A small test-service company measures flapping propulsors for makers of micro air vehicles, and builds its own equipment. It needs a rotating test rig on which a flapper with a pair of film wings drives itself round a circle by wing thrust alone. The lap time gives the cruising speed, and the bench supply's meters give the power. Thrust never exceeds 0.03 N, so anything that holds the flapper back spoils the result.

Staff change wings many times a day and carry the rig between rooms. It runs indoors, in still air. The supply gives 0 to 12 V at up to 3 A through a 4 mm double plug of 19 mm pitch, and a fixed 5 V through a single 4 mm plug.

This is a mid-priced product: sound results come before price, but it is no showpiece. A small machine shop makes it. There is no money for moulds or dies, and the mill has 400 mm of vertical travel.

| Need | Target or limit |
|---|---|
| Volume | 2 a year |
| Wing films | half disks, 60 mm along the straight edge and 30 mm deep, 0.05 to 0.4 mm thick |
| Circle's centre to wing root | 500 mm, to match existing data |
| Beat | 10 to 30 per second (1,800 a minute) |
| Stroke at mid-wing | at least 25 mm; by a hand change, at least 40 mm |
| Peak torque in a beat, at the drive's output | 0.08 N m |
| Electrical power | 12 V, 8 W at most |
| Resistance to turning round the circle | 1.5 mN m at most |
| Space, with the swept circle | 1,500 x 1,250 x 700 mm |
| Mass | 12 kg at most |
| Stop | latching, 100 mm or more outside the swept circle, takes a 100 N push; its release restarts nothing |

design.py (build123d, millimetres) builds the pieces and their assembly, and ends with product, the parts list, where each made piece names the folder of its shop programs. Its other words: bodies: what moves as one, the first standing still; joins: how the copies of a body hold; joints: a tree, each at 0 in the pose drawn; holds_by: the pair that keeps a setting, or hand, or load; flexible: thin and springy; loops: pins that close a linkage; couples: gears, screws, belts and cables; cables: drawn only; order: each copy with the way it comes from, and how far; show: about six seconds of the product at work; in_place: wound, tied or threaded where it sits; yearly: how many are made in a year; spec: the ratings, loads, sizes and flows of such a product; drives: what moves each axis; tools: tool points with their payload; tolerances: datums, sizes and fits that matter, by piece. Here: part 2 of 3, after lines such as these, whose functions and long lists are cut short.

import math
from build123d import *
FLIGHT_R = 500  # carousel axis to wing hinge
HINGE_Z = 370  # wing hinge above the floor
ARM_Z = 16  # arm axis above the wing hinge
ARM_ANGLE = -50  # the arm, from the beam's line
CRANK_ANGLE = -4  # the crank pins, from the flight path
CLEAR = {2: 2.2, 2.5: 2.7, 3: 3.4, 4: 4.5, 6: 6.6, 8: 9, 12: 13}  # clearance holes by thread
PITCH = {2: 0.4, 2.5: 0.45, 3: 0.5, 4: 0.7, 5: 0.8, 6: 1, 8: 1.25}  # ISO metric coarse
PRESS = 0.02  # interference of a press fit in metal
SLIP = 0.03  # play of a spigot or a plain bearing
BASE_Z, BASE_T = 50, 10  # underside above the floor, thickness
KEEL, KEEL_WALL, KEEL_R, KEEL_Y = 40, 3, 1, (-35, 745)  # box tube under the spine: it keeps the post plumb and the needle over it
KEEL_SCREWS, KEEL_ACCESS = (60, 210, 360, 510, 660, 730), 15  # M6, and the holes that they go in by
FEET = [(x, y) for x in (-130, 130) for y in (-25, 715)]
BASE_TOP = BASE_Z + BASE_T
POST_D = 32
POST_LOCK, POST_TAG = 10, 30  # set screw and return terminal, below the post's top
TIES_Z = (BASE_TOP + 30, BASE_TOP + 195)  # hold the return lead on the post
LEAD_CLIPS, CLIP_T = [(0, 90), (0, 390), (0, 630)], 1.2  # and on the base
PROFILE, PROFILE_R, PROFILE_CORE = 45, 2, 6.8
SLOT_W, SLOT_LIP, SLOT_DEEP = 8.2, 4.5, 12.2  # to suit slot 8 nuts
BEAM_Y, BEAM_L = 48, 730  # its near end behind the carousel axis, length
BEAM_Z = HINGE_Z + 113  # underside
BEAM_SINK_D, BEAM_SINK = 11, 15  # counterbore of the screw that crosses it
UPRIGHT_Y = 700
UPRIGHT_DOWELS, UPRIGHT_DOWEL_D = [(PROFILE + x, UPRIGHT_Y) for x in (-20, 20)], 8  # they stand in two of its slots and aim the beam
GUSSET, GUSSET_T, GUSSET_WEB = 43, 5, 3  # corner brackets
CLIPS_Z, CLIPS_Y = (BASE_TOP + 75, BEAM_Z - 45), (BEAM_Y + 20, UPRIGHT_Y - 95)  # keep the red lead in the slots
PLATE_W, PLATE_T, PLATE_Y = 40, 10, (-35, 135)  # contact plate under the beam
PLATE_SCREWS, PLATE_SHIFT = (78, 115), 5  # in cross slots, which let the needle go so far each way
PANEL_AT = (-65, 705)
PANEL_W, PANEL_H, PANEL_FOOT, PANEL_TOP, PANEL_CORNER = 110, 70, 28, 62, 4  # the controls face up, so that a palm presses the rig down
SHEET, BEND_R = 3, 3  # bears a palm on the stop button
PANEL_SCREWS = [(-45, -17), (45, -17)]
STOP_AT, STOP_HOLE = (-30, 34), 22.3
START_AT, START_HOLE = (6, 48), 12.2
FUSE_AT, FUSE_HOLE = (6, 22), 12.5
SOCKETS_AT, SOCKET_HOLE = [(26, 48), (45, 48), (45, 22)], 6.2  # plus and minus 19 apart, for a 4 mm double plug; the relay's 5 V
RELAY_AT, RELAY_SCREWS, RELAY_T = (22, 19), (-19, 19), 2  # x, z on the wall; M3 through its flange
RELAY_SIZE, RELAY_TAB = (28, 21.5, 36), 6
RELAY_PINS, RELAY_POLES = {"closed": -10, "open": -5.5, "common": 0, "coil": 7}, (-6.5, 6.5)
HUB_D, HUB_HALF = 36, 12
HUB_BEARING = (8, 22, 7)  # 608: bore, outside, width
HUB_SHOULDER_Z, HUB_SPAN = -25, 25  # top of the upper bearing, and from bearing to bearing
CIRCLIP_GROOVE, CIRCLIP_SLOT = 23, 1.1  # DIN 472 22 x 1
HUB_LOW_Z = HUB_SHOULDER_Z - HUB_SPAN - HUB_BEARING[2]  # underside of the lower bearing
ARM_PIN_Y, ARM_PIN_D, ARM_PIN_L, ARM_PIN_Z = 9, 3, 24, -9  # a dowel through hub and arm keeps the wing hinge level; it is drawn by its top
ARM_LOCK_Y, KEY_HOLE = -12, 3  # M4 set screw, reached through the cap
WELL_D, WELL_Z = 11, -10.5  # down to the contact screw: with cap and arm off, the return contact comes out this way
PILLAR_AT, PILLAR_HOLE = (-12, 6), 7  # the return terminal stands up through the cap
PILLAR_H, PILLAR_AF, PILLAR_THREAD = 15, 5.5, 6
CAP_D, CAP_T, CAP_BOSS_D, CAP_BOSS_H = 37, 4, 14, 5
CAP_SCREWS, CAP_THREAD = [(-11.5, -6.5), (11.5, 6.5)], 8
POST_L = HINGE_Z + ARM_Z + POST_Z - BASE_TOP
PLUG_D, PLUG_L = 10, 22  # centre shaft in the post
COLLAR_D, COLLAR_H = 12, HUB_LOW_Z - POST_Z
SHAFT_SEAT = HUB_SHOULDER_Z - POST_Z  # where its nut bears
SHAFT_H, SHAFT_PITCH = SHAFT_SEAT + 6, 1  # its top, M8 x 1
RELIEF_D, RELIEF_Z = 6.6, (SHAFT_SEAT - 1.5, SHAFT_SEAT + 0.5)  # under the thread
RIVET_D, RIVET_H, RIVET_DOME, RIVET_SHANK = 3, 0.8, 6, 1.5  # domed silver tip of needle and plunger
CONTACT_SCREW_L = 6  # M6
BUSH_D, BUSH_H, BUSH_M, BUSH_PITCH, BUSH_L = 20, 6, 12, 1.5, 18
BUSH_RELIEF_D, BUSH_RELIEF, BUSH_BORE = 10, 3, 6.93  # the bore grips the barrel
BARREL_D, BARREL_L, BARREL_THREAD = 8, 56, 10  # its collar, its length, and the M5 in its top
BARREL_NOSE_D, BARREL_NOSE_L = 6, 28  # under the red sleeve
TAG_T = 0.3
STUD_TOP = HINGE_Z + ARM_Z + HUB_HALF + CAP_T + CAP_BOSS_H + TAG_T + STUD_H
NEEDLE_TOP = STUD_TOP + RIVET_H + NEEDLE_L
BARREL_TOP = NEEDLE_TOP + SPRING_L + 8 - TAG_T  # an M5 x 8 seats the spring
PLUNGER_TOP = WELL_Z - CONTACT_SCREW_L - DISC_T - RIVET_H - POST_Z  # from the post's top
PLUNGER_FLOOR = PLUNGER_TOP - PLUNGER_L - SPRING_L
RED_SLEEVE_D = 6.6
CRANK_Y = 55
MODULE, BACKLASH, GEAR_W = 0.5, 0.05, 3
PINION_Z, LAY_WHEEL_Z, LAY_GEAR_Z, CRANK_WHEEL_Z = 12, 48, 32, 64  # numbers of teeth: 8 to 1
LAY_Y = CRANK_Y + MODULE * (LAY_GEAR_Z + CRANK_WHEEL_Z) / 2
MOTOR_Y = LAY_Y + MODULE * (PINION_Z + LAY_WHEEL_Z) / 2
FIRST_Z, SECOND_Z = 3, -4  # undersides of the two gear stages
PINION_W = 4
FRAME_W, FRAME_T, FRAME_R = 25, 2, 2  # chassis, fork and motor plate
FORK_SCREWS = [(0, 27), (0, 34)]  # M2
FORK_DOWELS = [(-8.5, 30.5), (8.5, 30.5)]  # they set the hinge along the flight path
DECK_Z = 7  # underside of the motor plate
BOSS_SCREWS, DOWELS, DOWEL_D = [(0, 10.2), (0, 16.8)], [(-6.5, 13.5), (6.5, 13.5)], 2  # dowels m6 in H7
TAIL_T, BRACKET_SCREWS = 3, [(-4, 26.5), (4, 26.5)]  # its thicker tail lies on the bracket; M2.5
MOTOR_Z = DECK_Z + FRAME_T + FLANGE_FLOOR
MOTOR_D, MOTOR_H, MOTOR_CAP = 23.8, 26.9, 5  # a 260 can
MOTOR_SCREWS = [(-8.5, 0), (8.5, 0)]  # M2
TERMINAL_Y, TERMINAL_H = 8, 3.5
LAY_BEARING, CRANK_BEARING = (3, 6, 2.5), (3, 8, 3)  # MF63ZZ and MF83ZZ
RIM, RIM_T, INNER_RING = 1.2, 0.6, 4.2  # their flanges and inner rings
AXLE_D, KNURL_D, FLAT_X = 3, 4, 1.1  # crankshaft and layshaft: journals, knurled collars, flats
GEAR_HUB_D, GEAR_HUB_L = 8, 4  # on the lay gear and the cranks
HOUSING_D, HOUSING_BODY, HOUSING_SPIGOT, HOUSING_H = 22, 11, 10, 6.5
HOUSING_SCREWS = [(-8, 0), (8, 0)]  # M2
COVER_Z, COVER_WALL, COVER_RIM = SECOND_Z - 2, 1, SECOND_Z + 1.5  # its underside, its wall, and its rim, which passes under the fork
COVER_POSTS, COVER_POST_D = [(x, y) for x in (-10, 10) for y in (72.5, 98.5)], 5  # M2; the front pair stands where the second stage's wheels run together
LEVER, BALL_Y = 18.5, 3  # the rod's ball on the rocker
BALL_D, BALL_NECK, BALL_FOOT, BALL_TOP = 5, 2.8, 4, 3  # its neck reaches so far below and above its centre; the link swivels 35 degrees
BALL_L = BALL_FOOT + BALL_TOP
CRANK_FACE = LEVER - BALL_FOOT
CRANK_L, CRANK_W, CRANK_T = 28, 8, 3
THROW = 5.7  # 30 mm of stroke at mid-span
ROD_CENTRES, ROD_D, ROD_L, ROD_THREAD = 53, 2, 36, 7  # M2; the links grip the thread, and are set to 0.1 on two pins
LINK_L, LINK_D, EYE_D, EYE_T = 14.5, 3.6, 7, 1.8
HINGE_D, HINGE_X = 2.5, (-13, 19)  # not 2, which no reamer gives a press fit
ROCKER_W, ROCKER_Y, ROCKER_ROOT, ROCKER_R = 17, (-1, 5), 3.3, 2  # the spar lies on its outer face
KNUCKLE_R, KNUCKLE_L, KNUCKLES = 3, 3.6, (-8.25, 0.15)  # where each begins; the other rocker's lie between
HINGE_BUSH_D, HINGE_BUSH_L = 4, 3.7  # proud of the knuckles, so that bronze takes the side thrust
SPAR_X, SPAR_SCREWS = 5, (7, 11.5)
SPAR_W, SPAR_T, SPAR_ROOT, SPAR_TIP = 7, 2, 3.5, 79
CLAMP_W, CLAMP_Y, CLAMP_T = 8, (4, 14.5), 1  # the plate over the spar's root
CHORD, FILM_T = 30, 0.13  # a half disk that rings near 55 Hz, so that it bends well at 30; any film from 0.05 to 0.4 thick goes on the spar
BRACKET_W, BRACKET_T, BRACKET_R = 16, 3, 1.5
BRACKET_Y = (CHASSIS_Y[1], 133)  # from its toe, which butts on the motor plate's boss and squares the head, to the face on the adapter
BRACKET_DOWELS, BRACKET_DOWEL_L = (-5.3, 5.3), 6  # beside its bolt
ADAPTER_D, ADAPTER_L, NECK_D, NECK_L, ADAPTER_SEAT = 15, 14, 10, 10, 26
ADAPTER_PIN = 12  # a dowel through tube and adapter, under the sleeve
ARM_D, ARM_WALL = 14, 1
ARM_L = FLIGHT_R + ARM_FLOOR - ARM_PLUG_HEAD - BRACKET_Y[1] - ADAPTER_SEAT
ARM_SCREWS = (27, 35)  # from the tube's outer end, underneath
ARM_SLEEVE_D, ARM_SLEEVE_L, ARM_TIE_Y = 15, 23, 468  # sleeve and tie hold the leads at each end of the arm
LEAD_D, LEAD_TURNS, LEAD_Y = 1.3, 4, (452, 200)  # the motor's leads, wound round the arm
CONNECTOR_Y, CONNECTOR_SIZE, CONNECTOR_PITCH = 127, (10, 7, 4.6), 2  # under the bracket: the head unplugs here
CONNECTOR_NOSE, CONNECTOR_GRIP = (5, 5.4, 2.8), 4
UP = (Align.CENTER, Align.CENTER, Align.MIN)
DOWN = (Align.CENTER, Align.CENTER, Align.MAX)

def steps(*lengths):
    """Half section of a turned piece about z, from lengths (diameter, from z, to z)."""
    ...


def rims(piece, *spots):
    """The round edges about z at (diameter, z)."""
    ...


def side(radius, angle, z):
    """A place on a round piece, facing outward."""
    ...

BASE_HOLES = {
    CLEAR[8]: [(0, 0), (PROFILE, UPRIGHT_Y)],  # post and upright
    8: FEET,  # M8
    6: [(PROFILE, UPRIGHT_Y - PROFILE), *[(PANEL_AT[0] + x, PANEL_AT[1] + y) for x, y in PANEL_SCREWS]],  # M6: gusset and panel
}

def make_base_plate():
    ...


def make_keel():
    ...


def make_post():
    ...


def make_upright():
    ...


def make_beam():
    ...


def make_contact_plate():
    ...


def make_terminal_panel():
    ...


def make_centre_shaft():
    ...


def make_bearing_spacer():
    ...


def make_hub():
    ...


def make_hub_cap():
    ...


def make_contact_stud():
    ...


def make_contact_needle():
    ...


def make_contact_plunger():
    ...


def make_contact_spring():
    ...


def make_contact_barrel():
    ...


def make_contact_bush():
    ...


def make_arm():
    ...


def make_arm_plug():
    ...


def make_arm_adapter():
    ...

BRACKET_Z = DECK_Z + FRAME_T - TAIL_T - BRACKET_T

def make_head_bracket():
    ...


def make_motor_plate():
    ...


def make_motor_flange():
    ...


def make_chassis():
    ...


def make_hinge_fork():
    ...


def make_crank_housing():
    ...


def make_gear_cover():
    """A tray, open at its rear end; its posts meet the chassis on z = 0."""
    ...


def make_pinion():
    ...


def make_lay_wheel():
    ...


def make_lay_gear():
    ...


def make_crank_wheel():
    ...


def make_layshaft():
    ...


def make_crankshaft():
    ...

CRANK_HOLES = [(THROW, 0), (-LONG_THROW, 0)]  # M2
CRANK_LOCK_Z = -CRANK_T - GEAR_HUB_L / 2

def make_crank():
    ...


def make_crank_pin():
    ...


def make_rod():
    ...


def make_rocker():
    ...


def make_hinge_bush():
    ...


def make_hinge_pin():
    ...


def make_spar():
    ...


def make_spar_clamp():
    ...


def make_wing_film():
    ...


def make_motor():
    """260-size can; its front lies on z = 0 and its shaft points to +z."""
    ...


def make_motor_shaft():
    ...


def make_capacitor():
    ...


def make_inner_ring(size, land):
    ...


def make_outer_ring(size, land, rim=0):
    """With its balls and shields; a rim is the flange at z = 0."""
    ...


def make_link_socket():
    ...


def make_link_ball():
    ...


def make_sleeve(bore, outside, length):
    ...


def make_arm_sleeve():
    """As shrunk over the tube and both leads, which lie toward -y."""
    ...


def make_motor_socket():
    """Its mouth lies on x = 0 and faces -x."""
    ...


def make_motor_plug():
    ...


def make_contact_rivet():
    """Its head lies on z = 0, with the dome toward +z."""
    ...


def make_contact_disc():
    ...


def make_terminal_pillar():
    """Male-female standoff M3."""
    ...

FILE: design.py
def make_gusset():
    """Corner bracket for 45 profile; its legs lie along +x and +z."""
    with BuildPart() as gusset:
        with BuildSketch(Plane.XZ):
            Polygon((0, 0), (GUSSET, 0), (GUSSET, GUSSET_T), (GUSSET_T, GUSSET), (0, GUSSET), align=None)
        extrude(amount=GUSSET / 2, both=True)
        with Locations((GUSSET_T, 0, GUSSET_T)):
            Box(GUSSET, GUSSET - 2 * GUSSET_WEB, GUSSET, align=(Align.MIN, Align.CENTER, Align.MIN), mode=Mode.SUBTRACT)
        with Locations((PROFILE / 2, 0, 0), side(0, 0, PROFILE / 2)):
            Hole(CLEAR[6] / 2)
    return gusset.part


def make_slot_nut():
    """Slot 8, M6; its shoulders lie on z = 0, along x."""
    with BuildPart() as nut:
        with BuildSketch(Plane.YZ.offset(-8)):
            half = [(4.35, -6.4), (6.75, -4), (6.75, 0), (3.9, 0), (3.9, 1.2)]
            Polygon(*half, *[(-y, z) for y, z in reversed(half)], align=None)
        extrude(amount=22)
        with Locations((11.65, 0, -5.95)):
            Sphere(1.75)  # the sprung ball
        Hole(6 / 2)
    return nut.part


def make_slot_clip():
    """Snaps behind the lips of a slot 8 that runs along x; its back is flush with z = 0."""
    with BuildPart() as clip:
        with BuildSketch(Plane.YZ):
            half = [(4.05, 0), (4.05, -SLOT_LIP), (4.6, -SLOT_LIP), (3.8, -6.3), (3.2, -6.3), (3.2, -1)]
            Polygon(*half, *[(-y, z) for y, z in reversed(half)], align=None)
        extrude(amount=10, both=True)
    return clip.part


def make_lead_clip():
    """Its adhesive pad lies on z = 0, and the lead runs along y under its hook."""
    with BuildPart() as clip:
        Box(12, 12, CLIP_T, align=UP)
        with BuildSketch(Plane.XZ):
            under = CLIP_T + LEAD_D + 0.1
            Polygon((-2, CLIP_T), (-1, CLIP_T), (-1, under), (4, under), (4, under + 1), (-2, under + 1), align=None)
        extrude(amount=3, both=True)
    return clip.part


def make_cable_tie(d):
    """2.5 wide, drawn closed about z round a bar and its leads."""
    r = (d + LEAD_D) / 2
    with BuildPart() as tie:
        Cylinder(r + 1, 2.5)
        with Locations((0, r + 1.8, 0)):
            Box(5, 3.6, 4.7)
        Hole(r)
    return tie.part


FOOT_H, FOOT_STUD, FOOT_D, FOOT_PAD, FOOT_BALL = 24, 40, 40, 3, 12
FOOT_PIVOT = FOOT_PAD + 3 + FOOT_BALL / 2 - FOOT_H


def make_foot_stud():
    with BuildPart() as stud:
        revolve(steps((8, 0, FOOT_STUD), (7, FOOT_PIVOT, 0)), Axis.Z)
        chamfer(rims(stud, (8, FOOT_STUD)), 0.75)
        extrude(hexagon(10, 0), -5)
        with Locations((0, 0, FOOT_PIVOT)):
            Sphere(FOOT_BALL / 2)
    return stud.part


def make_foot_base():
    """With its rubber pad."""
    sole, top = FOOT_PAD - FOOT_H, FOOT_PIVOT + 2.9
    with BuildPart() as base:
        with BuildSketch(Plane.XZ):
            Polygon((0, sole), (FOOT_D / 2, sole), (FOOT_D / 2, sole + 3.6), (10.2, top - 2.4), (8.6, top), (0, top), align=None)
        revolve(axis=Axis.Z)
        fillet(rims(base, (FOOT_D, sole + 3.6)), 1.4)
        revolve(steps((FOOT_D - 2, -FOOT_H, sole)), Axis.Z)
        with Locations((0, 0, FOOT_PIVOT)):
            Sphere(FOOT_BALL / 2 + 0.1, mode=Mode.SUBTRACT)
    return base.part


def make_circlip():
    """DIN 472 22 x 1, as it lies in its groove."""
    with BuildPart() as ring:
        with BuildSketch():
            Circle(CIRCLIP_GROOVE / 2)
            with Locations((0, -0.5)):
                Circle(CIRCLIP_GROOVE / 2 - 2, mode=Mode.SUBTRACT)
            with Locations((-4.3, -8.2), (4.3, -8.2)):
                Circle(2)  # lugs
                Circle(1, mode=Mode.SUBTRACT)
            Rectangle(5.1, CIRCLIP_GROOVE, align=(Align.CENTER, Align.MAX), mode=Mode.SUBTRACT)
        extrude(amount=1)
    return ring.part


TAGS = {3: (3.2, 5.5, 3, 10.5), 5: (5.3, 8.5, 4, 13)}  # hole, ring, tail's width, screw to eye


def make_solder_tag(m):
    hole, ring, wide, eye = TAGS[m]
    with BuildPart() as tag:
        with BuildSketch():
            Circle(ring / 2)
            SlotCenterPoint((eye / 2, 0), (eye, 0), wide)
            Circle(hole / 2, mode=Mode.SUBTRACT)
            with Locations((eye, 0)):
                Circle(0.7, mode=Mode.SUBTRACT)
        extrude(amount=TAG_T)
    return tag.part


def make_socket_body():
    """4 mm panel socket; like the fuse holder and the stop button, it seats on z = 0 with its terminals toward -z."""
    with BuildPart() as body:
        revolve(steps((9, 0, 2), (6, -12, 0)), Axis.Z)
        chamfer(rims(body, (9, 2)), 0.5)
        Hole(4.8 / 2)
    return body.part


def make_socket_contact():
    with BuildPart() as contact:
        revolve(steps((4.8, -12, 2)), Axis.Z)
        with Locations((0, 0, 2)):
            Hole(2.03, 12)
        with Locations((0, 0, -12)):
            Box(2.5, 0.5, 7, align=DOWN)
        with Locations(side(0, 90, -16.2)):
            Hole(0.8)  # wire eye
    return contact.part


SOLD_PANEL = 2  # the data sheets draw these nuts behind a panel this thick


def make_panel_nut(bore, across, high, turn=0):
    with BuildPart() as nut:
        extrude(hexagon(across, -SOLD_PANEL, turn), -high)
        Hole(bore / 2)
    return nut.part


def make_fuse_holder():
    with BuildPart() as holder:
        revolve(steps((15, 0, 3), (11, 3, 10), (12, -10, 0), (10, -22, -10)), Axis.Z)
        chamfer(rims(holder, (11, 10)), 1)
        with Locations((-3, 0, -22), (3, 0, -22)):
            Box(0.5, 2.8, 6, align=DOWN)
    return holder.part


def make_stop_body():
    with BuildPart() as body:
        revolve(steps((29.5, 0, 11), (22, -13, 0)), Axis.Z)
        fillet(rims(body, (29.5, 11)), 1.2)
        with Locations((0, 0, 11)):
            Hole(9.15, 6)
    return body.part


def make_stop_head():
    with BuildPart() as head:
        revolve(steps((30, 20, 39), (18, 10.2, 20)), Axis.Z)
        fillet(rims(head, (30, 39)), 9.5)
        fillet(rims(head, (30, 20)), 1.5)
    return head.part


def make_stop_nut():
    with BuildPart() as nut:
        with BuildSketch(Plane.XY.offset(-SOLD_PANEL)):
            Circle(29 / 2)
            Circle(22 / 2, mode=Mode.SUBTRACT)
            with PolarLocations(29 / 2, 12):
                Circle(1.45, mode=Mode.SUBTRACT)
        extrude(amount=-6)
    return nut.part


STOP_BLOCKS = (-5, 5)  # two contact blocks, side by side


def make_stop_contacts():
    with BuildPart() as contacts:
        with BuildSketch(Plane.XY.offset(-13)):
            RectangleRounded(29.5, 29.5, 2)
        extrude(amount=-6)
        with Locations(*[(x, 0, 0) for x in STOP_BLOCKS]):
            with Locations((0, 0, -19)):
                Box(9.7, 38, 28, align=DOWN)
            with Locations((0, -19, -39), (0, 19, -39)):
                Box(4.5, 12, 4.5, mode=Mode.SUBTRACT)  # the wires go in here
            with Locations((0, -14, -47), (0, 14, -47)):
                Cylinder(3.25, 2, mode=Mode.SUBTRACT)  # terminal screws
    return contacts.part


START_TRAVEL = 1.5


def make_start_body():
    with BuildPart() as body:
        revolve(steps((14, 0, 1.5), (12, -12, 0), (10, -18, 0)), Axis.Z)
        chamfer(rims(body, (14, 1.5)), 0.8)
        with Locations((0, 0, 1.5)):
            Hole(4.6, 2.5 + START_TRAVEL)
        with Locations((-2.5, 0, -18), (2.5, 0, -18)):
            Box(0.5, 2.2, 5, align=DOWN)
    return body.part


def make_start_head():
    with BuildPart() as head:
        revolve(steps((9, -1, 1.8)), Axis.Z)
        fillet(rims(head, (9, 1.8)), 0.25)
    return head.part


def make_relay():
    """Its flange lies on z = 0, and its solder tabs point to +z."""
    with BuildPart() as relay:
        Box(*RELAY_SIZE, align=UP)
        with BuildSketch():
            SlotCenterToCenter(RELAY_SCREWS[1] - RELAY_SCREWS[0], 8)
        extrude(amount=RELAY_T)
        with Locations(*[(x, 0) for x in RELAY_SCREWS]):
            Hole(3.5 / 2)
        with Locations(*[(x, y, RELAY_SIZE[2]) for x in RELAY_PINS.values() for y in RELAY_POLES]):
            Box(0.5, 2.6, RELAY_TAB, align=UP)
    return relay.part


# ================================================================ standard fasteners
CAP_HEADS = {2: (3.8, 1.5), 2.5: (4.5, 2), 3: (5.5, 2.5), 4: (7, 3), 6: (10, 5), 8: (13, 6)}  # ISO 4762: head, key
BUTTON_HEADS = {3: (5.7, 1.65, 2), 5: (9.5, 2.75, 3), 6: (10.5, 3.3, 4)}  # ISO 7380: head, height, key
SET_KEYS = {2: 0.9, 4: 2, 5: 2.5}  # ISO 4026


def hexagon(across, z, turn=0):
    with BuildSketch(Plane.XY.offset(z)) as outline:
        RegularPolygon(across / 2, 6, major_radius=False, rotation=turn)
    return outline.sketch


def make_cap_screw(m, length):
    head, key = CAP_HEADS[m]
    with BuildPart() as screw:
        revolve(steps((head, 0, m), (m, -length, 0)), Axis.Z)
        chamfer(rims(screw, (head, m), (m, -length)), 0.1 * m)
        extrude(hexagon(key, m), -0.55 * m, mode=Mode.SUBTRACT)
    return screw.part


def make_button_screw(m, length):
    head, high, key = BUTTON_HEADS[m]
    with BuildPart() as screw:
        revolve(steps((head, 0, high), (m, -length, 0)), Axis.Z)
        fillet(rims(screw, (head, high)), 0.85 * high)
        chamfer(rims(screw, (m, -length)), 0.1 * m)
        extrude(hexagon(key, high), -0.6 * high, mode=Mode.SUBTRACT)
    return screw.part


def make_pan_screw(length):
    """ISO 7045 M2."""
    with BuildPart() as screw:
        revolve(steps((4, 0, 1.6), (2, -length, 0)), Axis.Z)
        fillet(rims(screw, (4, 1.6)), 0.9)
        chamfer(rims(screw, (2, -length)), 0.2)
        with Locations((0, 0, 1.6)):
            Box(2, 0.5, 1, align=DOWN, mode=Mode.SUBTRACT)
            Box(0.5, 2, 1, align=DOWN, mode=Mode.SUBTRACT)
    return screw.part


def make_set_screw(m, length):
    with BuildPart() as screw:
        Cylinder(m / 2, length, align=DOWN)
        chamfer(rims(screw, (m, -length)), 0.12 * m)
        extrude(hexagon(SET_KEYS[m], 0), -0.4 * m, mode=Mode.SUBTRACT)
    return screw.part


def make_nut(m, across, high):
    with BuildPart() as nut:
        Cylinder(0.575 * across, high, align=UP)
        chamfer(nut.edges().filter_by(GeomType.CIRCLE), min(0.06 * across, 0.25 * high))
        extrude(hexagon(across, 0), high, mode=Mode.INTERSECT)
        Hole(m / 2)
    return nut.part


def make_dowel(d, length):
    with BuildPart() as dowel:
        Cylinder(d / 2, length, align=UP)
        chamfer(dowel.edges().filter_by(GeomType.CIRCLE), 0.1 * d)
    return dowel.part


# ================================================================ places
def wing_angle():
    """How far the rods lean the wings outward, with the cranks at CRANK_ANGLE."""
    pin = Vector(0, CRANK_Y, LEVER) + Vector(THROW, 0, 0).rotate(Axis.Z, CRANK_ANGLE)
    a, b = pin.Y * BALL_Y + pin.Z * LEVER, pin.Z * BALL_Y - pin.Y * LEVER
    reach = (pin.length**2 + BALL_Y**2 + LEVER**2 - ROD_CENTRES**2) / 2
    return math.degrees(math.atan2(b, a) + math.acos(reach / math.hypot(a, b)))


def at(place, x=0, y=0, z=0):
    return list((place * Pos(x, y, z)).position)


def way(place, x=0, y=0, z=0):
    return list((place * Pos(x, y, z)).position - place.position)


FLIP = Rot(180, 0, 0)
TO_X, TO_Y = Rot(0, 90, 0), Rot(-90, 0, 0)  # turn a piece's z to +x, or to +y
ON_POST = Pos(0, 0, BASE_TOP + POST_L)
POST_TERMINAL = ON_POST * side(POST_D / 2, 0, -POST_TAG)
PANEL = Pos(*PANEL_AT, BASE_TOP)
STOP, START, FUSE, PLUS, MINUS, CONTROL = [PANEL * Pos(x, y, PANEL_H) for x, y in (STOP_AT, START_AT, FUSE_AT, *SOCKETS_AT)]
RELAY = PANEL * Pos(RELAY_AT[0], 0, RELAY_AT[1]) * TO_Y
GUSSETS = [Pos(PROFILE, UPRIGHT_Y - PROFILE / 2, BASE_TOP) * Rot(0, 0, -90), Pos(PROFILE / 2, UPRIGHT_Y, BEAM_Z + PROFILE) * Rot(0, 0, 180)]
GUSSET_SEATS = [gusset * leg for gusset in GUSSETS for leg in (Pos(PROFILE / 2, 0, 0) * Rot(0, 0, 90), side(0, 0, PROFILE / 2) * Rot(0, 0, 180))]
CROSS_SEAT = Pos(PROFILE / 2, UPRIGHT_Y, BEAM_Z + PROFILE / 2) * Rot(0, -90, 0) * Rot(0, 0, 180)
PLATE_SEATS = [Pos(0, y, BEAM_Z) * FLIP * Rot(0, 0, -90) for y in PLATE_SCREWS]
SLOT_CLIPS = [*[Pos(1.5 * PROFILE, UPRIGHT_Y, z) * TO_X for z in CLIPS_Z], *[Pos(PROFILE / 2, y, BEAM_Z + PROFILE / 2) * TO_X * Rot(0, 0, 90) for y in CLIPS_Y]]
BARREL_TAG = Pos(0, 0, BARREL_TOP) * Rot(0, 0, 70)

HUB = Pos(0, 0, HINGE_Z + ARM_Z) * Rot(0, 0, ARM_ANGLE)
HUB_BEARINGS = [HUB * Pos(0, 0, HUB_LOW_Z + z) for z in (0, HUB_SPAN)]
CAP_TOP = HUB * Pos(0, 0, HUB_HALF + CAP_T)
STUD_TAG = CAP_TOP * Pos(0, 0, CAP_BOSS_H) * Rot(0, 0, -50)
HUB_TAG = HUB * Pos(*PILLAR_AT, HUB_HALF + PILLAR_H) * Rot(0, 0, -100)
NEEDLE, PLUNGER = Pos(0, 0, STUD_TOP + RIVET_H), ON_POST * Pos(0, 0, PLUNGER_TOP) * FLIP
HEAD = HUB * Pos(0, -FLIGHT_R, -ARM_Z)
ADAPTER = HEAD * Pos(0, BRACKET_Y[1], ARM_Z) * TO_Y
TUBE = ADAPTER * Pos(0, 0, ADAPTER_SEAT)
CONNECTOR = HEAD * Pos(CONNECTOR_GRIP / 2 - CONNECTOR_SIZE[0] / 2, CONNECTOR_Y, BRACKET_Z - CONNECTOR_SIZE[2] / 2)
DECK = HEAD * Pos(0, MOTOR_Y, DECK_Z)
MOTOR = HEAD * Pos(0, MOTOR_Y, MOTOR_Z) * FLIP
LAY = HEAD * Pos(0, LAY_Y, 0)
LAY_BEARINGS = [LAY * Pos(0, 0, FRAME_T + RIM_T) * FLIP, LAY * Pos(0, 0, DECK_Z - RIM_T)]
HOUSING = HEAD * Pos(0, CRANK_Y, 0)
CRANK_BEARINGS = [HOUSING * Pos(0, 0, -RIM_T), HOUSING * Pos(0, 0, HOUSING_H + RIM_T) * FLIP]
CRANKS = [HOUSING * Rot(0, 0, CRANK_ANGLE) * over * Pos(0, 0, CRANK_FACE) for over in (Location(), FLIP)]
WINGS = [HEAD * over * Rot(wing_angle(), 0, 0) for over in (Location(), Rot(0, 180, 0))]
BUSH_SEATS = [Pos(KNUCKLES[0], 0, 0) * TO_X, Pos(KNUCKLES[1] + KNUCKLE_L, 0, 0) * TO_X * FLIP]
SPARS = [wing * Pos(x, ROCKER_Y[0], 0) * Rot(90, 0, 0) for wing, x in zip(WINGS, (-SPAR_X, SPAR_X))]
FILMS = [spar * Pos(0, SPAR_TIP - CHORD, -FILM_T) * Rot(0, 0, turn) * Pos(-SPAR_W / 2, 0, 0) for spar, turn in zip(SPARS, (0, 180))]
CRANK_BALLS = [crank * Pos(THROW, 0, BALL_FOOT) for crank in CRANKS]
WING_BALLS = [wing * Pos(0, BALL_Y, LEVER) for wing in WINGS]
RODS = [Location(Plane(b.position, x_dir=(run := a.position - b.position), z_dir=run.cross(Vector(0, 0, 1)).cross(run))) for a, b in zip(WING_BALLS, CRANK_BALLS)]

if __name__ == "__main__":
    gusset, slot_nut, foot_stud, foot_base = make_gusset(), make_slot_nut(), make_foot_stud(), make_foot_base()
    spring, rivet, tag, socket = make_contact_spring(), make_contact_rivet(), make_solder_tag(3), make_socket_body()
    crank, crank_pin, rod, link, ball = make_crank(), make_crank_pin(), make_rod(), make_link_socket(), make_link_ball()
    rocker, bush, spar, film = make_rocker(), make_hinge_bush(), make_spar(), make_wing_film()
    thin_nut, m3, m2_lock = make_nut(8, 13, 4), make_button_screw(3, 6), make_set_screw(2, 3)
    m6, short_m6, m2 = make_cap_screw(6, 16), make_cap_screw(6, 12), make_pan_screw(4)
    assembly = Compound(children=[
        Pos(0, 0, BASE_Z) * make_base_plate(),  # Base plate-1
        *[Pos(x, y, FOOT_H) * foot_stud for x, y in FEET],  # Foot stud
        *[Pos(x, y, FOOT_H) * foot_base for x, y in FEET],  # Foot base
        *[Pos(x, y, BASE_Z) * FLIP * thin_nut for x, y in FEET],  # Foot nut
        Pos(0, 0, BASE_TOP) * make_post(),  # Post-1
        Pos(PROFILE, UPRIGHT_Y, BASE_TOP) * make_upright(),  # Upright-1
        *[Pos(x, y, BASE_Z) * make_dowel(UPRIGHT_DOWEL_D, 2 * BASE_T) for x, y in UPRIGHT_DOWELS],  # Upright dowel
        Pos(0, 0, BASE_Z - KEEL / 2) * make_keel(),  # Keel-1
        *[Pos(0, y, BASE_Z - KEEL_WALL) * FLIP * short_m6 for y in KEEL_SCREWS],  # Keel screw
        *[Pos(x, y, BASE_Z - under) * FLIP * make_cap_screw(8, 25) for (x, y), under in zip(BASE_HOLES[CLEAR[8]], (KEEL_WALL, 0))],  # Base screw
        Pos(0, BEAM_Y, BEAM_Z + PROFILE / 2) * TO_Y * make_beam(),  # Beam-1
        *[place * gusset for place in GUSSETS],  # Gusset
        *[seat * Pos(0, 0, GUSSET_T) * m6 for seat in GUSSET_SEATS],  # Gusset screw
        *[seat * Pos(0, 0, -SLOT_LIP) * slot_nut for seat in (*GUSSET_SEATS[1:], *PLATE_SEATS)],  # Slot nut
        CROSS_SEAT * Pos(0, 0, PROFILE - BEAM_SINK) * make_cap_screw(6, 60),  # Beam screw-1
        Pos(0, 0, BEAM_Z - PLATE_T) * make_contact_plate(),  # Contact plate-1
        *[seat * Pos(0, 0, PLATE_T) * make_button_screw(6, 20) for seat in PLATE_SEATS],  # Plate screw
        PANEL * make_terminal_panel(),  # Terminal panel-1
        *[PANEL * Pos(x, y, SHEET) * short_m6 for x, y in PANEL_SCREWS],  # Panel screw
        PLUS * socket,  # Plus socket-1
        MINUS * socket,  # Minus socket-1
        CONTROL * socket,  # Control socket-1
        *[place * make_socket_contact() for place in (PLUS, MINUS, CONTROL)],  # Socket contact
        *[place * Pos(0, 0, SOLD_PANEL - SHEET) * make_panel_nut(6.04, 8, 2, 30) for place in (PLUS, MINUS, CONTROL)],  # Socket nut
        FUSE * make_fuse_holder(),  # Fuse holder-1
        FUSE * Pos(0, 0, -SHEET) * FLIP * make_nut(12, 15, 3),  # Fuse holder nut-1
        STOP * make_stop_body(),  # Stop button body-1
        STOP * make_stop_head(),  # Stop button head-1
        STOP * Pos(0, 0, SOLD_PANEL - SHEET) * make_stop_nut(),  # Stop button nut-1
        STOP * make_stop_contacts(),  # Stop button contacts-1
        START * make_start_body(),  # Start button body-1
        START * make_start_head(),  # Start button head-1
        START * Pos(0, 0, SOLD_PANEL - SHEET) * make_panel_nut(12.08, 14, 3),  # Start button nut-1
        RELAY * make_relay(),  # Relay-1
        *[RELAY * Pos(x, 0, RELAY_T) * m3 for x in RELAY_SCREWS],  # Relay screw
        *[place * make_slot_clip() for place in SLOT_CLIPS],  # Slot clip
        *[Pos(x, y, BASE_TOP) * make_lead_clip() for x, y in LEAD_CLIPS],  # Lead clip
        *[Pos(LEAD_D / 2, 0, z) * make_cable_tie(POST_D) for z in TIES_Z],  # Cable tie

        Pos(0, 0, BEAM_Z) * make_contact_bush(),  # Contact bush-1
        Pos(0, 0, BEAM_Z - PLATE_T) * FLIP * make_nut(BUSH_M, 18, 6),  # Bush nut-1
        Pos(0, 0, BARREL_TOP) * make_contact_barrel(),  # Contact barrel-1
        Pos(0, 0, BARREL_TOP - BARREL_L) * make_sleeve(BARREL_NOSE_D, RED_SLEEVE_D, BARREL_NOSE_L),  # Barrel sleeve-1
        NEEDLE * make_contact_needle(),  # Contact needle-1
        Pos(0, 0, NEEDLE_TOP) * spring,  # Contact spring-1
        BARREL_TAG * make_solder_tag(5),  # Barrel tag-1
        Pos(0, 0, BARREL_TOP + TAG_T) * make_button_screw(5, 8),  # Barrel screw-1

        ON_POST * make_centre_shaft(),  # Centre shaft-1
        ON_POST * side((PLUG_D - SLIP) / 2 + 10, 90, -POST_LOCK) * make_set_screw(5, 10),  # Shaft set screw-1
        ON_POST * Pos(0, 0, COLLAR_H + HUB_BEARING[2]) * make_bearing_spacer(),  # Bearing spacer-1
        ON_POST * Pos(0, 0, SHAFT_SEAT) * thin_nut,  # Shaft nut-1
        ON_POST * Pos(0, 0, PLUNGER_FLOOR) * spring,  # Contact spring-2
        PLUNGER * make_contact_plunger(),  # Contact plunger-1
        *[place * FLIP * rivet for place in (NEEDLE, PLUNGER)],  # Contact rivet
        *[place * make_inner_ring(HUB_BEARING, 12.5) for place in HUB_BEARINGS],  # Hub bearing inner
        *[place * make_outer_ring(HUB_BEARING, 12.5) for place in HUB_BEARINGS],  # Hub bearing outer
        HUB * make_hub(),  # Hub-1
        HUB * Pos(0, 0, HUB_LOW_Z - 1) * make_circlip(),  # Circlip-1
        HUB * Pos(0, ARM_LOCK_Y, ARM_D / 2 + 5) * make_set_screw(4, 5),  # Arm set screw-1
        HUB * Pos(0, ARM_PIN_Y, ARM_PIN_Z) * make_dowel(ARM_PIN_D, ARM_PIN_L),  # Hub dowel-1
        HUB * Pos(*PILLAR_AT, HUB_HALF) * make_terminal_pillar(),  # Terminal pillar-1
        HUB * Pos(0, 0, HUB_HALF) * make_hub_cap(),  # Hub cap-1
        *[CAP_TOP * Pos(x, y) * make_cap_screw(3, 10) for x, y in CAP_SCREWS],  # Cap screw
        STUD_TAG * Pos(0, 0, TAG_T) * make_contact_stud(),  # Contact stud-1
        HUB * Pos(0, 0, WELL_Z) * make_button_screw(6, CONTACT_SCREW_L),  # Contact screw-1
        *[place * FLIP * make_contact_disc() for place in (Pos(0, 0, STUD_TOP), HUB * Pos(0, 0, WELL_Z - CONTACT_SCREW_L))],  # Contact disc
        *[place * tag for place in (STUD_TAG, HUB_TAG, POST_TERMINAL)],  # Solder tag
        *[place * Pos(0, 0, TAG_T) * m3 for place in (POST_TERMINAL, HUB_TAG)],  # Terminal screw

        TUBE * make_arm(),  # Arm-1
        TUBE * Pos(0, 0, ARM_L) * make_arm_plug(),  # Arm plug-1
        ADAPTER * make_arm_adapter(),  # Arm adapter-1
        *[TUBE * side(ARM_D / 2, 90, z) * make_button_screw(3, 10) for z in ARM_SCREWS],  # Arm screw
        TUBE * side(-ARM_D / 2, 90, ADAPTER_PIN) * make_dowel(DOWEL_D, ARM_D),  # Adapter dowel-1
        TUBE * make_arm_sleeve(),  # Arm sleeve-1
        HEAD * Pos(0, ARM_TIE_Y, ARM_Z + LEAD_D / 2) * TO_Y * make_cable_tie(ARM_D),  # Arm tie-1
        HEAD * Pos(0, BRACKET_Y[1], BRACKET_Z) * make_head_bracket(),  # Head bracket-1
        ADAPTER * Pos(0, 0, -BRACKET_T) * FLIP * make_cap_screw(4, 10),  # Bracket bolt-1
        *[ADAPTER * Pos(x, 0, -BRACKET_T) * make_dowel(DOWEL_D, BRACKET_DOWEL_L) for x in BRACKET_DOWELS],  # Bracket dowel
        CONNECTOR * make_motor_socket(),  # Motor socket-1
        CONNECTOR * make_motor_plug(),  # Motor plug-1
        DECK * make_motor_plate(),  # Motor plate-1
        *[DECK * Pos(x, y, FRAME_T) * make_cap_screw(2.5, 6) for x, y in BRACKET_SCREWS],  # Bracket screw
        DECK * Pos(0, 0, FRAME_T) * make_motor_flange(),  # Motor flange-1
        MOTOR * make_motor(),  # Motor-1
        MOTOR * make_motor_shaft(),  # Motor shaft-1
        MOTOR * Pos(0, 0, 0.25 - MOTOR_H - TERMINAL_H) * TO_Y * make_capacitor(),  # Capacitor-1
        *[DECK * Pos(x, y) * FLIP * make_pan_screw(6) for x, y in MOTOR_SCREWS],  # Motor screw
        HEAD * make_chassis(),  # Chassis-1
        *[DECK * Pos(x, y, -DECK_Z) * make_dowel(DOWEL_D, 8) for x, y in DOWELS],  # Dowel
        *[DECK * Pos(x, y, -DECK_Z) * FLIP * make_cap_screw(2.5, 8) for x, y in BOSS_SCREWS],  # Chassis screw
        HEAD * make_hinge_fork(),  # Hinge fork-1
        *[HEAD * Pos(x, y, FRAME_T) * m2 for x, y in FORK_SCREWS],  # Fork screw
        *[HEAD * Pos(x, y, -FRAME_T) * make_dowel(DOWEL_D, 2 * FRAME_T) for x, y in FORK_DOWELS],  # Fork dowel
        HOUSING * make_crank_housing(),  # Crank housing-1
        *[HOUSING * Pos(x, y, 2 * FRAME_T) * m2 for x, y in HOUSING_SCREWS],  # Housing screw
        HEAD * make_gear_cover(),  # Gear cover-1
        *[HEAD * Pos(x, y, COVER_Z) * FLIP * make_pan_screw(8) for x, y in COVER_POSTS],  # Cover screw

        HEAD * Pos(0, MOTOR_Y, FIRST_Z + (GEAR_W - PINION_W) / 2) * Rot(0, 0, 180 / PINION_Z) * make_pinion(),  # Pinion-1
        LAY * make_layshaft(),  # Layshaft-1
        LAY * Pos(0, 0, FIRST_Z) * make_lay_wheel(),  # Lay wheel-1
        LAY * Pos(0, 0, SECOND_Z) * make_lay_gear(),  # Lay gear-1
        LAY * side(FLAT_X + 3, 0, SECOND_Z - GEAR_HUB_L / 2) * m2_lock,  # Gear set screw-1
        *[place * make_inner_ring(LAY_BEARING, INNER_RING) for place in LAY_BEARINGS],  # Lay bearing inner
        *[place * make_outer_ring(LAY_BEARING, INNER_RING, RIM) for place in LAY_BEARINGS],  # Lay bearing outer
        HOUSING * Rot(0, 0, CRANK_ANGLE) * make_crankshaft(),  # Crankshaft-1
        HOUSING * Pos(0, 0, SECOND_Z) * Rot(0, 0, 180 / CRANK_WHEEL_Z) * make_crank_wheel(),  # Crank wheel-1
        *[place * make_inner_ring(CRANK_BEARING, INNER_RING) for place in CRANK_BEARINGS],  # Crank bearing inner
        *[place * make_outer_ring(CRANK_BEARING, INNER_RING, RIM) for place in CRANK_BEARINGS],  # Crank bearing outer
        *[place * crank for place in CRANKS],  # Crank
        *[place * side(FLAT_X + 3, 0, CRANK_LOCK_Z) * m2_lock for place in CRANKS],  # Crank set screw
        *[place * Pos(0, 0, BALL_TOP) * crank_pin for place in CRANK_BALLS],  # Crank pin
        *[place * ball for place in (*CRANK_BALLS, *WING_BALLS)],  # Link ball
        *[place * end * link for end in (Location(), Pos(ROD_CENTRES, 0, 0) * Rot(0, 0, 180)) for place in RODS],  # Link socket

        *[place * Pos((ROD_CENTRES - ROD_L) / 2, 0, 0) * TO_X * rod for place in RODS],  # Rod

        HEAD * Pos(HINGE_X[0], 0, 0) * TO_X * make_hinge_pin(),  # Hinge pin-1
        *[place * rocker for place in WINGS],  # Rocker
        *[place * end * bush for place in WINGS for end in BUSH_SEATS],  # Hinge bush
        *[place * Pos(0, 0, BALL_TOP) * make_pan_screw(12) for place in WING_BALLS],  # Ball screw
        *[place * spar for place in SPARS],  # Spar
        *[place * Pos(0, 0, SPAR_T) * make_spar_clamp() for place in SPARS],  # Spar clamp
        *[place * Pos(0, y, SPAR_T + CLAMP_T) * make_pan_screw(8) for place in SPARS for y in SPAR_SCREWS],  # Spar screw
        *[place * film for place in FILMS],  # Wing film
    ])


# ================================================================ product
def made(name, material, finish, *threads, **more):
    entry = {"folder": name.lower().replace(" ", "_"), "material": material, "finish": finish, **more}
    return {name: {**entry, "threads": list(threads)} if threads else entry}


def unit(name, material, finish, grams, *threads):
    entry = {"bought": name, "material": material, "finish": finish, "grams": grams}
    return {**entry, "threads": list(threads)} if threads else entry


def thread(male, d, start, end, pitch=None):
    return {"male": male, "d": d, "pitch": pitch or PITCH[d], "from": list(start), "to": list(end)}


def copies(name, *numbers):
    return [f"{name}-{n}" for n in numbers]


def put(names, start, travel):
    return {"put": names if isinstance(names, list) else [names], "from": list(start), "travel": travel}


def bearing(name, n):
    return [f"{name} bearing inner-{n}", f"{name} bearing outer-{n}"]


def lead(body, finish, points):
    """A 0.25 mm2 lead through (point, direction) pairs."""
    return {"d": LEAD_D, "finish": finish, "through": [[body, list(point), list(heading)] for point, heading in points]}


def wire(finish, start, end, depth):
    """A lead under the panel, from one terminal (point, the way that it leaves) to another, in a loop that deep."""
    (a, out), (b, back) = [(Vector(point), Vector(heading)) for point, heading in (start, end)]
    middle = (a + b + depth * (out + back)) / 2
    return lead("stand", finish, [(a, out), (middle, (b + depth * back - a - depth * out).normalized()), (b, -back)])


def on(place, *points):
    return [(at(place, *point), way(place, *heading)) for point, heading in points]


def hanging(place, x, z):
    """A solder tab under the panel."""
    return on(place, ((x, 0, z), BELOW))[0]


def stop_terminal(block, end):
    return on(STOP, ((STOP_BLOCKS[block], 14 * end, -39), (0, end, 0)))[0]


def relay_tab(name, pole):
    return on(RELAY, ((RELAY_PINS[name], RELAY_POLES[pole], RELAY_SIZE[2] + RELAY_TAB), TOP))[0]


def under_tie(x):
    return on(HEAD, *[((x, ARM_TIE_Y + y, LEAD_Z), (0, -1, 0)) for y in (3, -3)])


def to_socket(x):
    """Under the sleeve, round the adapter's neck, and into the socket's back."""
    end = BRACKET_Y[1] + ADAPTER_SEAT
    return on(HEAD, ((x, end + ARM_SLEEVE_L + 2, LEAD_Z), (0, -1, 0)), ((x, end - 1, LEAD_Z), (0, -1, 0)), ((13 + 2 * x, end - 12, ARM_Z), (0.6, -0.8, -1))) + on(
        CONNECTOR, ((CONNECTOR_SIZE[0] + 9 + x, 7, 2), (0, -1, -0.4)), ((CONNECTOR_SIZE[0] - 1, -math.copysign(CONNECTOR_PITCH / 2, x), 0), (-1, 0, 0)))


def from_plug(x):
    return on(CONNECTOR, ((1 - CONNECTOR_GRIP, -math.copysign(CONNECTOR_PITCH / 2, x), 0), (-1, 0, 0)))


def winding(offset):
    """A lead's turns round the arm, from the hub outward; it starts and ends on top."""
    radius, quarter = (ARM_D + LEAD_D) / 2 + 0.5, (LEAD_Y[1] - LEAD_Y[0]) / (4 * LEAD_TURNS)
    turns = [HEAD * Pos(0, LEAD_Y[0] + offset + k * quarter, ARM_Z) * Rot(0, 90 * k, 0) for k in range(4 * LEAD_TURNS + 1)]
    return [(at(turn, z=radius), way(turn, radius * math.pi / 2, quarter, 0)) for turn in turns]


ALU, ALU_HARD, ALU_SHEET = "aluminium 6061-T6", "aluminium 7075-T6", "aluminium 5052-H32"
STAINLESS, BRASS, ACETAL = "stainless steel 303", "brass C360", "acetal (POM)"
MOTOR_NAME = "small brushed DC motor 260, 12 V, 18500 rpm, 2.5 mN m rated, 16 mN m stall, PTC thermal protector, knurled shaft"
LINK_NAME = "ball link M2, hardened ball 5 with stand-off, self-locking socket of acetal with PTFE, greased"
FOOT_NAME = "levelling foot M8 x 40, base 40, rubber pad, 200 kg"
STOP_NAME = "emergency stop button 22 mm, 30 mm head, twist release, 2 NC"
START_NAME = "panel push button 12 mm, momentary, flush, 2 A"
SOCKET_NAME = "4 mm socket, slim, hole 6.2 mm, 10 A, 30 V"
FUSE_NAME = "panel fuse holder 5 x 20 with fuse T 630 mA"
CONNECTOR_NAME = "keyed wire connector, 2 poles, 2 mm pitch, 3 A, latching"
HUB_BEARING_NAME = "hybrid ball bearing 608 ZZ 8 x 22 x 7, clearance C3, insulating silicon nitride balls, lightly oiled"
LAY_BEARING_NAME, CRANK_BEARING_NAME = "flanged ball bearing MF63ZZ 3 x 6 x 2.5", "flanged ball bearing MF83ZZ 3 x 8 x 3"
TOP, BELOW = (0, 0, 1), (0, 0, -1)
AHEAD, INWARD, OUTWARD = way(HEAD, x=1), way(HEAD, y=1), way(HEAD, y=-1)
TERMINAL_Z = MOTOR_Z + MOTOR_H + TERMINAL_H
LEAD_Z, RED_X, WHITE_X = ARM_Z + (ARM_D + LEAD_D) / 2, LEAD_D / 2, -LEAD_D / 2  # side by side on top of the arm
SLOT_X, BEAM_MID = PROFILE / 2 - 8, BEAM_Z + PROFILE / 2

product = {
    "name": "Self-propelled flapping-wing carousel test rig",
    "yearly": 2,
    "pieces": {
        **made("Base plate", ALU, "#18191c paint", *[thread(False, 8, (x, y, 0), (x, y, BASE_T)) for x, y in FEET]),
        **made("Keel", "aluminium 6063-T6", "#18191c paint"),
        **made("Post", ALU, "aluminium"),
        **made("Upright", "aluminium 6063-T6", "anodised aluminium"),
        **made("Beam", "aluminium 6063-T6", "anodised aluminium"),
        **made("Contact plate", ALU, "aluminium"),
        **made("Terminal panel", ALU_SHEET, "#18191c paint"),
        **made("Contact bush", ACETAL, "white plastic", thread(True, BUSH_M, (0, 0, -BUSH_RELIEF), (0, 0, -BUSH_L), BUSH_PITCH)),
        **made("Contact barrel", BRASS, "silver"),
        **made("Contact needle", "brass C260", "silver"),
        **made("Contact plunger", BRASS, "silver"),
        **made("Contact stud", BRASS, "silver"),
        **made("Contact spring", "spring steel", "gold"),
        **made("Centre shaft", "alloy steel 42CrMo4", "nickel", thread(True, HUB_BEARING[0], (0, 0, RELIEF_Z[1]), (0, 0, SHAFT_H), SHAFT_PITCH)),  # bar sold quenched and tempered
        **made("Bearing spacer", ALU, "aluminium"),
        **made("Hub", ALU, "aluminium"),
        **made("Hub cap", ACETAL, "white plastic"),
        **made("Arm", ALU, "aluminium"),
        **made("Arm plug", ALU, "aluminium"),
        **made("Arm adapter", ALU, "aluminium"),
        **made("Head bracket", ALU_HARD, "aluminium"),
        **made("Motor plate", ALU_HARD, "aluminium"),
        **made("Motor flange", ALU, "aluminium"),
        **made("Chassis", ALU_HARD, "aluminium"),
        **made("Gear cover", ACETAL, "white plastic"),
        **made("Hinge fork", ALU_HARD, "aluminium"),
        **made("Crank housing", ALU, "aluminium"),
        **made("Pinion", BRASS, "brass"),
        **made("Layshaft", STAINLESS, "stainless steel"),
        **made("Lay wheel", ACETAL, "white plastic"),
        **made("Lay gear", BRASS, "brass"),
        **made("Crankshaft", STAINLESS, "stainless steel"),
        **made("Crank wheel", ACETAL, "white plastic"),
        **made("Crank", ALU_HARD, "aluminium", *[thread(False, 2, (x, y, 0), (x, y, -CRANK_T)) for x, y in CRANK_HOLES]),
        **made("Crank pin", STAINLESS, "stainless steel", thread(True, 2, (0, 0, 1 - BALL_L), (0, 0, -BALL_L - CRANK_T))),
        **made("Rod", STAINLESS, "stainless steel", thread(True, ROD_D, (0, 0, 0), (0, 0, ROD_THREAD)), thread(True, ROD_D, (0, 0, ROD_L - ROD_THREAD), (0, 0, ROD_L))),
        **made("Hinge pin", "stainless steel 420", "stainless steel"),
        **made("Rocker", ALU, "aluminium"),
        **made("Hinge bush", "phosphor bronze", "bronze"),
        **made("Spar", "phenolic laminate", "#c5dcc0 plastic"),
        **made("Spar clamp", ALU_SHEET, "aluminium"),
        **made("Wing film", "PET", "#5c9fea plastic", flexible=True),
        "Motor": unit(MOTOR_NAME, "steel", "zinc steel", 30, *[thread(False, 2, (x, y, 0), (x, y, -4)) for x, y in MOTOR_SCREWS]),
        "Motor shaft": unit(MOTOR_NAME, "steel", "steel", 0.4),
        "Capacitor": unit("ceramic capacitor 100 nF 50 V, axial", "ceramic", "#d98a7a plastic", 0.1),
        "Hub bearing inner": unit(HUB_BEARING_NAME, "steel", "steel", 3.5),
        "Hub bearing outer": unit(HUB_BEARING_NAME, "steel", "steel", 7.5),
        "Lay bearing inner": unit(LAY_BEARING_NAME, "steel", "steel", 0.1),
        "Lay bearing outer": unit(LAY_BEARING_NAME, "steel", "steel", 0.25),
        "Crank bearing inner": unit(CRANK_BEARING_NAME, "steel", "steel", 0.15),
        "Crank bearing outer": unit(CRANK_BEARING_NAME, "steel", "steel", 0.6),
        "Link ball": unit(LINK_NAME, "steel", "steel", 0.4),
        "Link socket": unit(LINK_NAME, ACETAL, "white plastic", 0.2, thread(False, ROD_D, (LINK_L, 0, 0), (LINK_L - ROD_THREAD - 1, 0, 0))),
        "Barrel sleeve": unit("heat-shrink sleeve 9/3, red", "polyolefin", "#d0203a plastic", 0.3),
        "Arm sleeve": unit("heat-shrink sleeve 19/9, black", "polyolefin", "#33363c plastic", 0.6),
        "Gusset": unit("corner bracket 45 x 45 for slot 8 profile", "aluminium", "aluminium", 58),
        "Slot nut": unit("T-slot nut for profile, slot 8, M6, drop-in with ball, steel", "mild steel", "zinc steel", 13.8, thread(False, 6, (0, 0, 1.2), (0, 0, -6.4))),
        "Foot stud": unit(FOOT_NAME, "zinc steel", "zinc steel", 25.3, thread(True, 8, (0, 0, 0), (0, 0, FOOT_STUD))),
        "Foot base": unit(FOOT_NAME, "PA6", "black plastic", 11.4),
        "Slot clip": unit("cover strip for slot 8 profile, cut to 20", "PP", "grey plastic", 0.3),
        "Lead clip": unit("self-adhesive wire clip 12 x 12, for leads to 1.5", "PA6", "black plastic", 0.2),
        "Cable tie": {**unit("cable tie 2.5 x 160, nylon, 80 N", "PA6", "#c4c6c8 plastic", 0.45), "flexible": True},
        "Arm tie": {**unit("cable tie 2.5 x 160, nylon, 80 N", "PA6", "#c4c6c8 plastic", 0.2), "flexible": True},
        "Motor socket": unit(CONNECTOR_NAME, "PA6", "black plastic", 0.3),
        "Motor plug": unit(CONNECTOR_NAME, "PA6", "black plastic", 0.2),
        "Contact rivet": unit("silver contact rivet 3 x 0.8, shank 1.5 x 1.5, 5 A", "silver-nickel 90/10, bonded to copper", "silver", 0.07),
        "Contact disc": unit("silver contact disc 4 x 1, 10 A", "silver-nickel 90/10", "silver", 0.13),
        "Contact screw": unit("button head screw ISO 7380 M6 x 6, brass", "brass", "brass", 2.8, thread(True, 6, (0, 0, 0), (0, 0, -CONTACT_SCREW_L))),
        "Terminal pillar": unit("male-female hexagon standoff M3 x 15 + 6, 5.5 across flats, brass", "brass", "nickel", 3.2,
                                thread(True, 3, (0, 0, 0), (0, 0, -PILLAR_THREAD)), thread(False, 3, (0, 0, PILLAR_H), (0, 0, PILLAR_H - PILLAR_THREAD))),
        "Barrel screw": {"bought": "ISO7380 M5x8", "finish": "zinc steel"},  # bright, as it carries current
        "Terminal screw": {"bought": "ISO7380 M3x6", "finish": "zinc steel"},
        "Circlip": unit("bore circlip DIN 472 22 x 1, groove 23 x 1.1", "spring steel", "blackened spring steel", 1),
        "Solder tag": unit("solder tag M3, straight", "brass, tinned", "tinned", 0.1),
        "Barrel tag": unit("solder tag M5, straight", "brass, tinned", "tinned", 0.2),
        "Plus socket": unit(SOCKET_NAME, "PA6", "red plastic", 0.24, thread(True, 6, (0, 0, -12), (0, 0, 0), 0.75)),
        "Minus socket": unit(SOCKET_NAME, "PA6", "black plastic", 0.24, thread(True, 6, (0, 0, -12), (0, 0, 0), 0.75)),
        "Control socket": unit(SOCKET_NAME, "PA6", "yellow plastic", 0.24, thread(True, 6, (0, 0, -12), (0, 0, 0), 0.75)),
        "Socket contact": unit(SOCKET_NAME, "brass, nickel-plated", "nickel", 0.95),
        "Socket nut": unit(SOCKET_NAME, "brass, nickel-plated", "nickel", 0.46, thread(False, 6, (0, 0, -3.9), (0, 0, -2.1), 0.75)),
        "Fuse holder": unit(FUSE_NAME, "PA6", "black plastic", 5, thread(True, 12, (0, 0, -10), (0, 0, 0), 1)),
        "Fuse holder nut": unit(FUSE_NAME, "PA6", "black plastic", 0.4, thread(False, 12, (0, 0, 0), (0, 0, 3), 1)),
        "Stop button body": unit(STOP_NAME, "PA6", "black plastic", 14, thread(True, 22, (0, 0, -13), (0, 0, -0.5), 1.5)),
        "Stop button head": unit(STOP_NAME, "PA6", "red plastic", 9),
        "Stop button nut": unit(STOP_NAME, "PA6", "black plastic", 4, thread(False, 22, (0, 0, -8.1), (0, 0, -2), 1.5)),
        "Stop button contacts": unit(STOP_NAME, "PA6", "black plastic", 27),
        "Start button body": unit(START_NAME, "stainless steel 304", "stainless steel", 5, thread(True, 12, (0, 0, 0), (0, 0, -12), 0.75)),
        "Start button head": unit(START_NAME, "stainless steel 304", "stainless steel", 0.8),
        "Start button nut": unit(START_NAME, "nickel brass", "nickel", 1.1, thread(False, 12, (0, 0, -5), (0, 0, -2), 0.75)),
        "Relay": unit("flange relay, 2 changeover contacts 5 A, coil 5 V DC 0.9 W with diode, solder tabs", "PC", "grey plastic", 35),
        # Shaft nut, set screws, crank pins and all screws of the head go in with low-strength thread lock, which is no piece
        **{name: {"bought": size} for name, size in {
            "Foot nut": "ISO4035 M8", "Shaft nut": "ISO4035 M8x1", "Bush nut": "ISO4035 M12x1.5",
            "Base screw": "ISO4762 M8x25", "Gusset screw": "ISO4762 M6x16", "Panel screw": "ISO4762 M6x12", "Keel screw": "ISO4762 M6x12", "Beam screw": "ISO4762 M6x60",
            "Bracket bolt": "ISO4762 M4x10", "Cap screw": "ISO4762 M3x10", "Bracket screw": "ISO4762 M2.5x6", "Chassis screw": "ISO4762 M2.5x8",
            "Plate screw": "ISO7380 M6x20", "Arm screw": "ISO7380 M3x10", "Relay screw": "ISO7380 M3x6",
            "Ball screw": "ISO7045 M2x12", "Motor screw": "ISO7045 M2x6", "Fork screw": "ISO7045 M2x4", "Spar screw": "ISO7045 M2x8", "Cover screw": "ISO7045 M2x8", "Housing screw": "ISO7045 M2x4",
            "Shaft set screw": "ISO4026 M5x10", "Arm set screw": "ISO4026 M4x5", "Gear set screw": "ISO4026 M2x3", "Crank set screw": "ISO4026 M2x3",
            "Dowel": "ISO2338 2x8", "Fork dowel": "ISO2338 2x4", "Bracket dowel": "ISO2338 2x6", "Adapter dowel": "ISO2338 2x14",
            "Hub dowel": "ISO2338 3x24", "Upright dowel": "ISO2338 8x20",
        }.items()},
    },
    "bodies": {
        "stand": ["Base plate-1"],
        "stop button": ["Stop button head-1"],
        "start button": ["Start button head-1"],
        "arm": [
            "Hub-1", "Circlip-1", "Hub cap-1", "Arm-1", "Arm plug-1", "Arm adapter-1", "Arm sleeve-1", "Head bracket-1", "Bracket bolt-1", "Motor plate-1", "Motor flange-1",
            "Motor-1", "Capacitor-1", "Chassis-1", "Hinge fork-1", "Crank housing-1", "Hinge pin-1", "Terminal screw-2", "Terminal pillar-1", "Contact stud-1", "Contact screw-1",
            "Arm set screw-1", "Hub dowel-1", "Adapter dowel-1", "Arm tie-1", "Motor socket-1", "Motor plug-1", "Gear cover-1", *copies("Cover screw", 1, 2, 3, 4),
            *[f"{name}-{n}" for n in (1, 2) for name in (
                "Hub bearing outer", "Bracket dowel", "Cap screw", "Contact disc", "Solder tag", "Arm screw", "Bracket screw", "Motor screw",
                "Dowel", "Chassis screw", "Fork screw", "Fork dowel", "Housing screw", "Lay bearing outer", "Crank bearing outer")],
        ],
        "rotor": ["Motor shaft-1", "Pinion-1"],
        "layshaft": ["Layshaft-1", "Lay wheel-1", "Lay gear-1", "Gear set screw-1", *copies("Lay bearing inner", 1, 2)],
        "crank": ["Crankshaft-1", "Crank wheel-1", *[f"{name}-{n}" for n in (1, 2) for name in ("Crank", "Crank set screw", "Crank pin", "Link ball", "Crank bearing inner")]],
        **{f"{name} rod": [f"Rod-{n}", *copies("Link socket", n, n + 2)] for n, name in ((1, "upper"), (2, "lower"))},
        **{f"{name} wing": [f"Rocker-{n}", f"Spar-{n}", f"Spar clamp-{n}", f"Wing film-{n}", f"Ball screw-{n}", f"Link ball-{n + 2}", *copies("Hinge bush", 2 * n - 1, 2 * n), *copies("Spar screw", 2 * n - 1, 2 * n)]
           for n, name in ((1, "upper"), (2, "lower"))},
    },
    "joins": [
        ["Contact barrel-1", "Contact bush-1", "press"], ["Contact stud-1", "Hub cap-1", "press"],
        ["Contact rivet-1", "Contact needle-1", "solder"], ["Contact rivet-2", "Contact plunger-1", "solder"],
        ["Contact disc-1", "Contact stud-1", "solder"], ["Contact disc-2", "Contact screw-1", "solder"],
        ["Hub dowel-1", "Hub-1", "press"], ["Adapter dowel-1", "Arm adapter-1", "press"], ["Arm tie-1", "Arm-1", "tie"], ["Motor socket-1", "Head bracket-1", "glue"],
        *[[f"{a} dowel-{n}", f"{b}-1", "press"] for n in (1, 2) for a, b in (("Upright", "Base plate"), ("Bracket", "Arm adapter"), ("Fork", "Hinge fork"))],
        ["Solder tag-1", "Contact stud-1", "solder"], ["Capacitor-1", "Motor-1", "solder"], ["Circlip-1", "Hub-1", "snap"], ["Arm plug-1", "Arm-1", "glue"],
        ["Barrel sleeve-1", "Contact barrel-1", "crimp"], ["Arm sleeve-1", "Arm-1", "crimp"],
        ["Pinion-1", "Motor shaft-1", "press"], ["Lay wheel-1", "Layshaft-1", "press"], ["Crank wheel-1", "Crankshaft-1", "press"],
        ["Lay bearing outer-1", "Chassis-1", "press"], ["Lay bearing outer-2", "Motor plate-1", "press"], ["Hinge pin-1", "Hinge fork-1", "press"],
        *[[f"{a}-{n}", f"{b}-1", "press"] for n in (1, 2) for a, b in (("Dowel", "Motor plate"), ("Crank bearing outer", "Crank housing"))],
        *[[f"{a} bearing inner-{n}", f"{b}-1", "press"] for n in (1, 2) for a, b in (("Crank", "Crankshaft"), ("Lay", "Layshaft"))],
        *[[f"Hinge bush-{n}", f"Rocker-{(n + 1) // 2}", "press"] for n in (1, 2, 3, 4)],
        *[[f"Wing film-{n}", f"Spar-{n}", "glue"] for n in (1, 2)],
        *[[f"Slot clip-{n}", piece, "snap"] for n, piece in enumerate(("Upright-1", "Upright-1", "Beam-1", "Beam-1"), 1)],
        *[[f"Lead clip-{n}", "Base plate-1", "glue"] for n in (1, 2, 3)],
        *[[f"Cable tie-{n}", "Post-1", "tie"] for n in (1, 2)],
    ],
    "tolerances": {
        "Centre shaft": {"features": [{"at": [HUB_BEARING[0] / 2, 0, COLLAR_H + HUB_BEARING[2]], "size": "h6"}]},
        "Hub": {"features": [{"at": [HUB_BEARING[1] / 2, 0, HUB_LOW_Z + HUB_BEARING[2]], "size": "H7"}]},
        "Crankshaft": {"features": [{"at": [-AXLE_D / 2, 0, FRAME_T], "size": "js6"}]},
        "Layshaft": {"features": [{"at": [-AXLE_D / 2, 0, z], "size": "js6"} for z in (FRAME_T / 2, DECK_Z)]},
        "Hinge bush": {"features": [{"at": [(HINGE_BUSH_D + PRESS) / 2, 0, HINGE_BUSH_L / 2], "size": "js6"}]},
        "together": [["Hub", "Arm"], ["Arm", "Arm plug"], ["Arm", "Arm adapter"]],
    },
    "joints": [
        {"name": "carousel", "type": "hinge", "on": "stand", "moves": "arm", "at": at(HUB), "axis": TOP, "holds_by": "load"},
        {"name": "crank", "type": "hinge", "on": "arm", "moves": "crank", "at": at(HOUSING), "axis": TOP},
        {"name": "layshaft", "type": "hinge", "on": "arm", "moves": "layshaft", "at": at(LAY), "axis": TOP},
        {"name": "motor", "type": "hinge", "on": "arm", "moves": "rotor", "at": at(MOTOR), "axis": TOP},
        *[{"name": f"{name} wing", "type": "hinge", "on": "arm", "moves": f"{name} wing", "at": at(HEAD), "axis": way(wing, x=1)} for name, wing in zip(("upper", "lower"), WINGS)],
        *[{"name": f"{name} rod", "type": "ball", "on": f"{name} wing", "moves": f"{name} rod", "at": at(ball), "axis": way(rod, x=1)} for name, ball, rod in zip(("upper", "lower"), WING_BALLS, RODS)],
        {"name": "stop button", "type": "slide", "on": "stand", "moves": "stop button", "at": at(STOP, z=39), "axis": BELOW, "range": [0, 5]},
        {"name": "start button", "type": "slide", "on": "stand", "moves": "start button", "at": at(START, z=1.5), "axis": BELOW, "range": [0, START_TRAVEL]},
    ],
    "loops": [{"type": "ball", "between": [f"{name} rod", "crank"], "at": at(ball), "axis": TOP} for name, ball in zip(("upper", "lower"), CRANK_BALLS)],
    "couples": [
        {"follows": "layshaft", "drive": "crank", "ratio": -CRANK_WHEEL_Z / LAY_GEAR_Z, "between": ["Lay gear-1", "Crank wheel-1"]},
        {"follows": "motor", "drive": "layshaft", "ratio": -LAY_WHEEL_Z / PINION_Z, "between": ["Pinion-1", "Lay wheel-1"]},
    ],
    # The motor's 2.5 mN m, and the 14 that it stalls with behind its leads, through 8 to 1 at 90%; 30 beats a second. The carousel has no drive.
    # The mean torque at that beat is 0.003 N m as drawn, and 0.008 with the thickest films on the long throw.
    # Within each beat the armature, geared 8 to 1, is the flywheel that takes the wings' inertia: the speed ripples by 3%.
    "drives": [{"joint": "crank", "by": ["Motor-1", "Motor shaft-1"], "rated": 0.018, "peak": 0.1, "speed": 10800, "brake": False}],
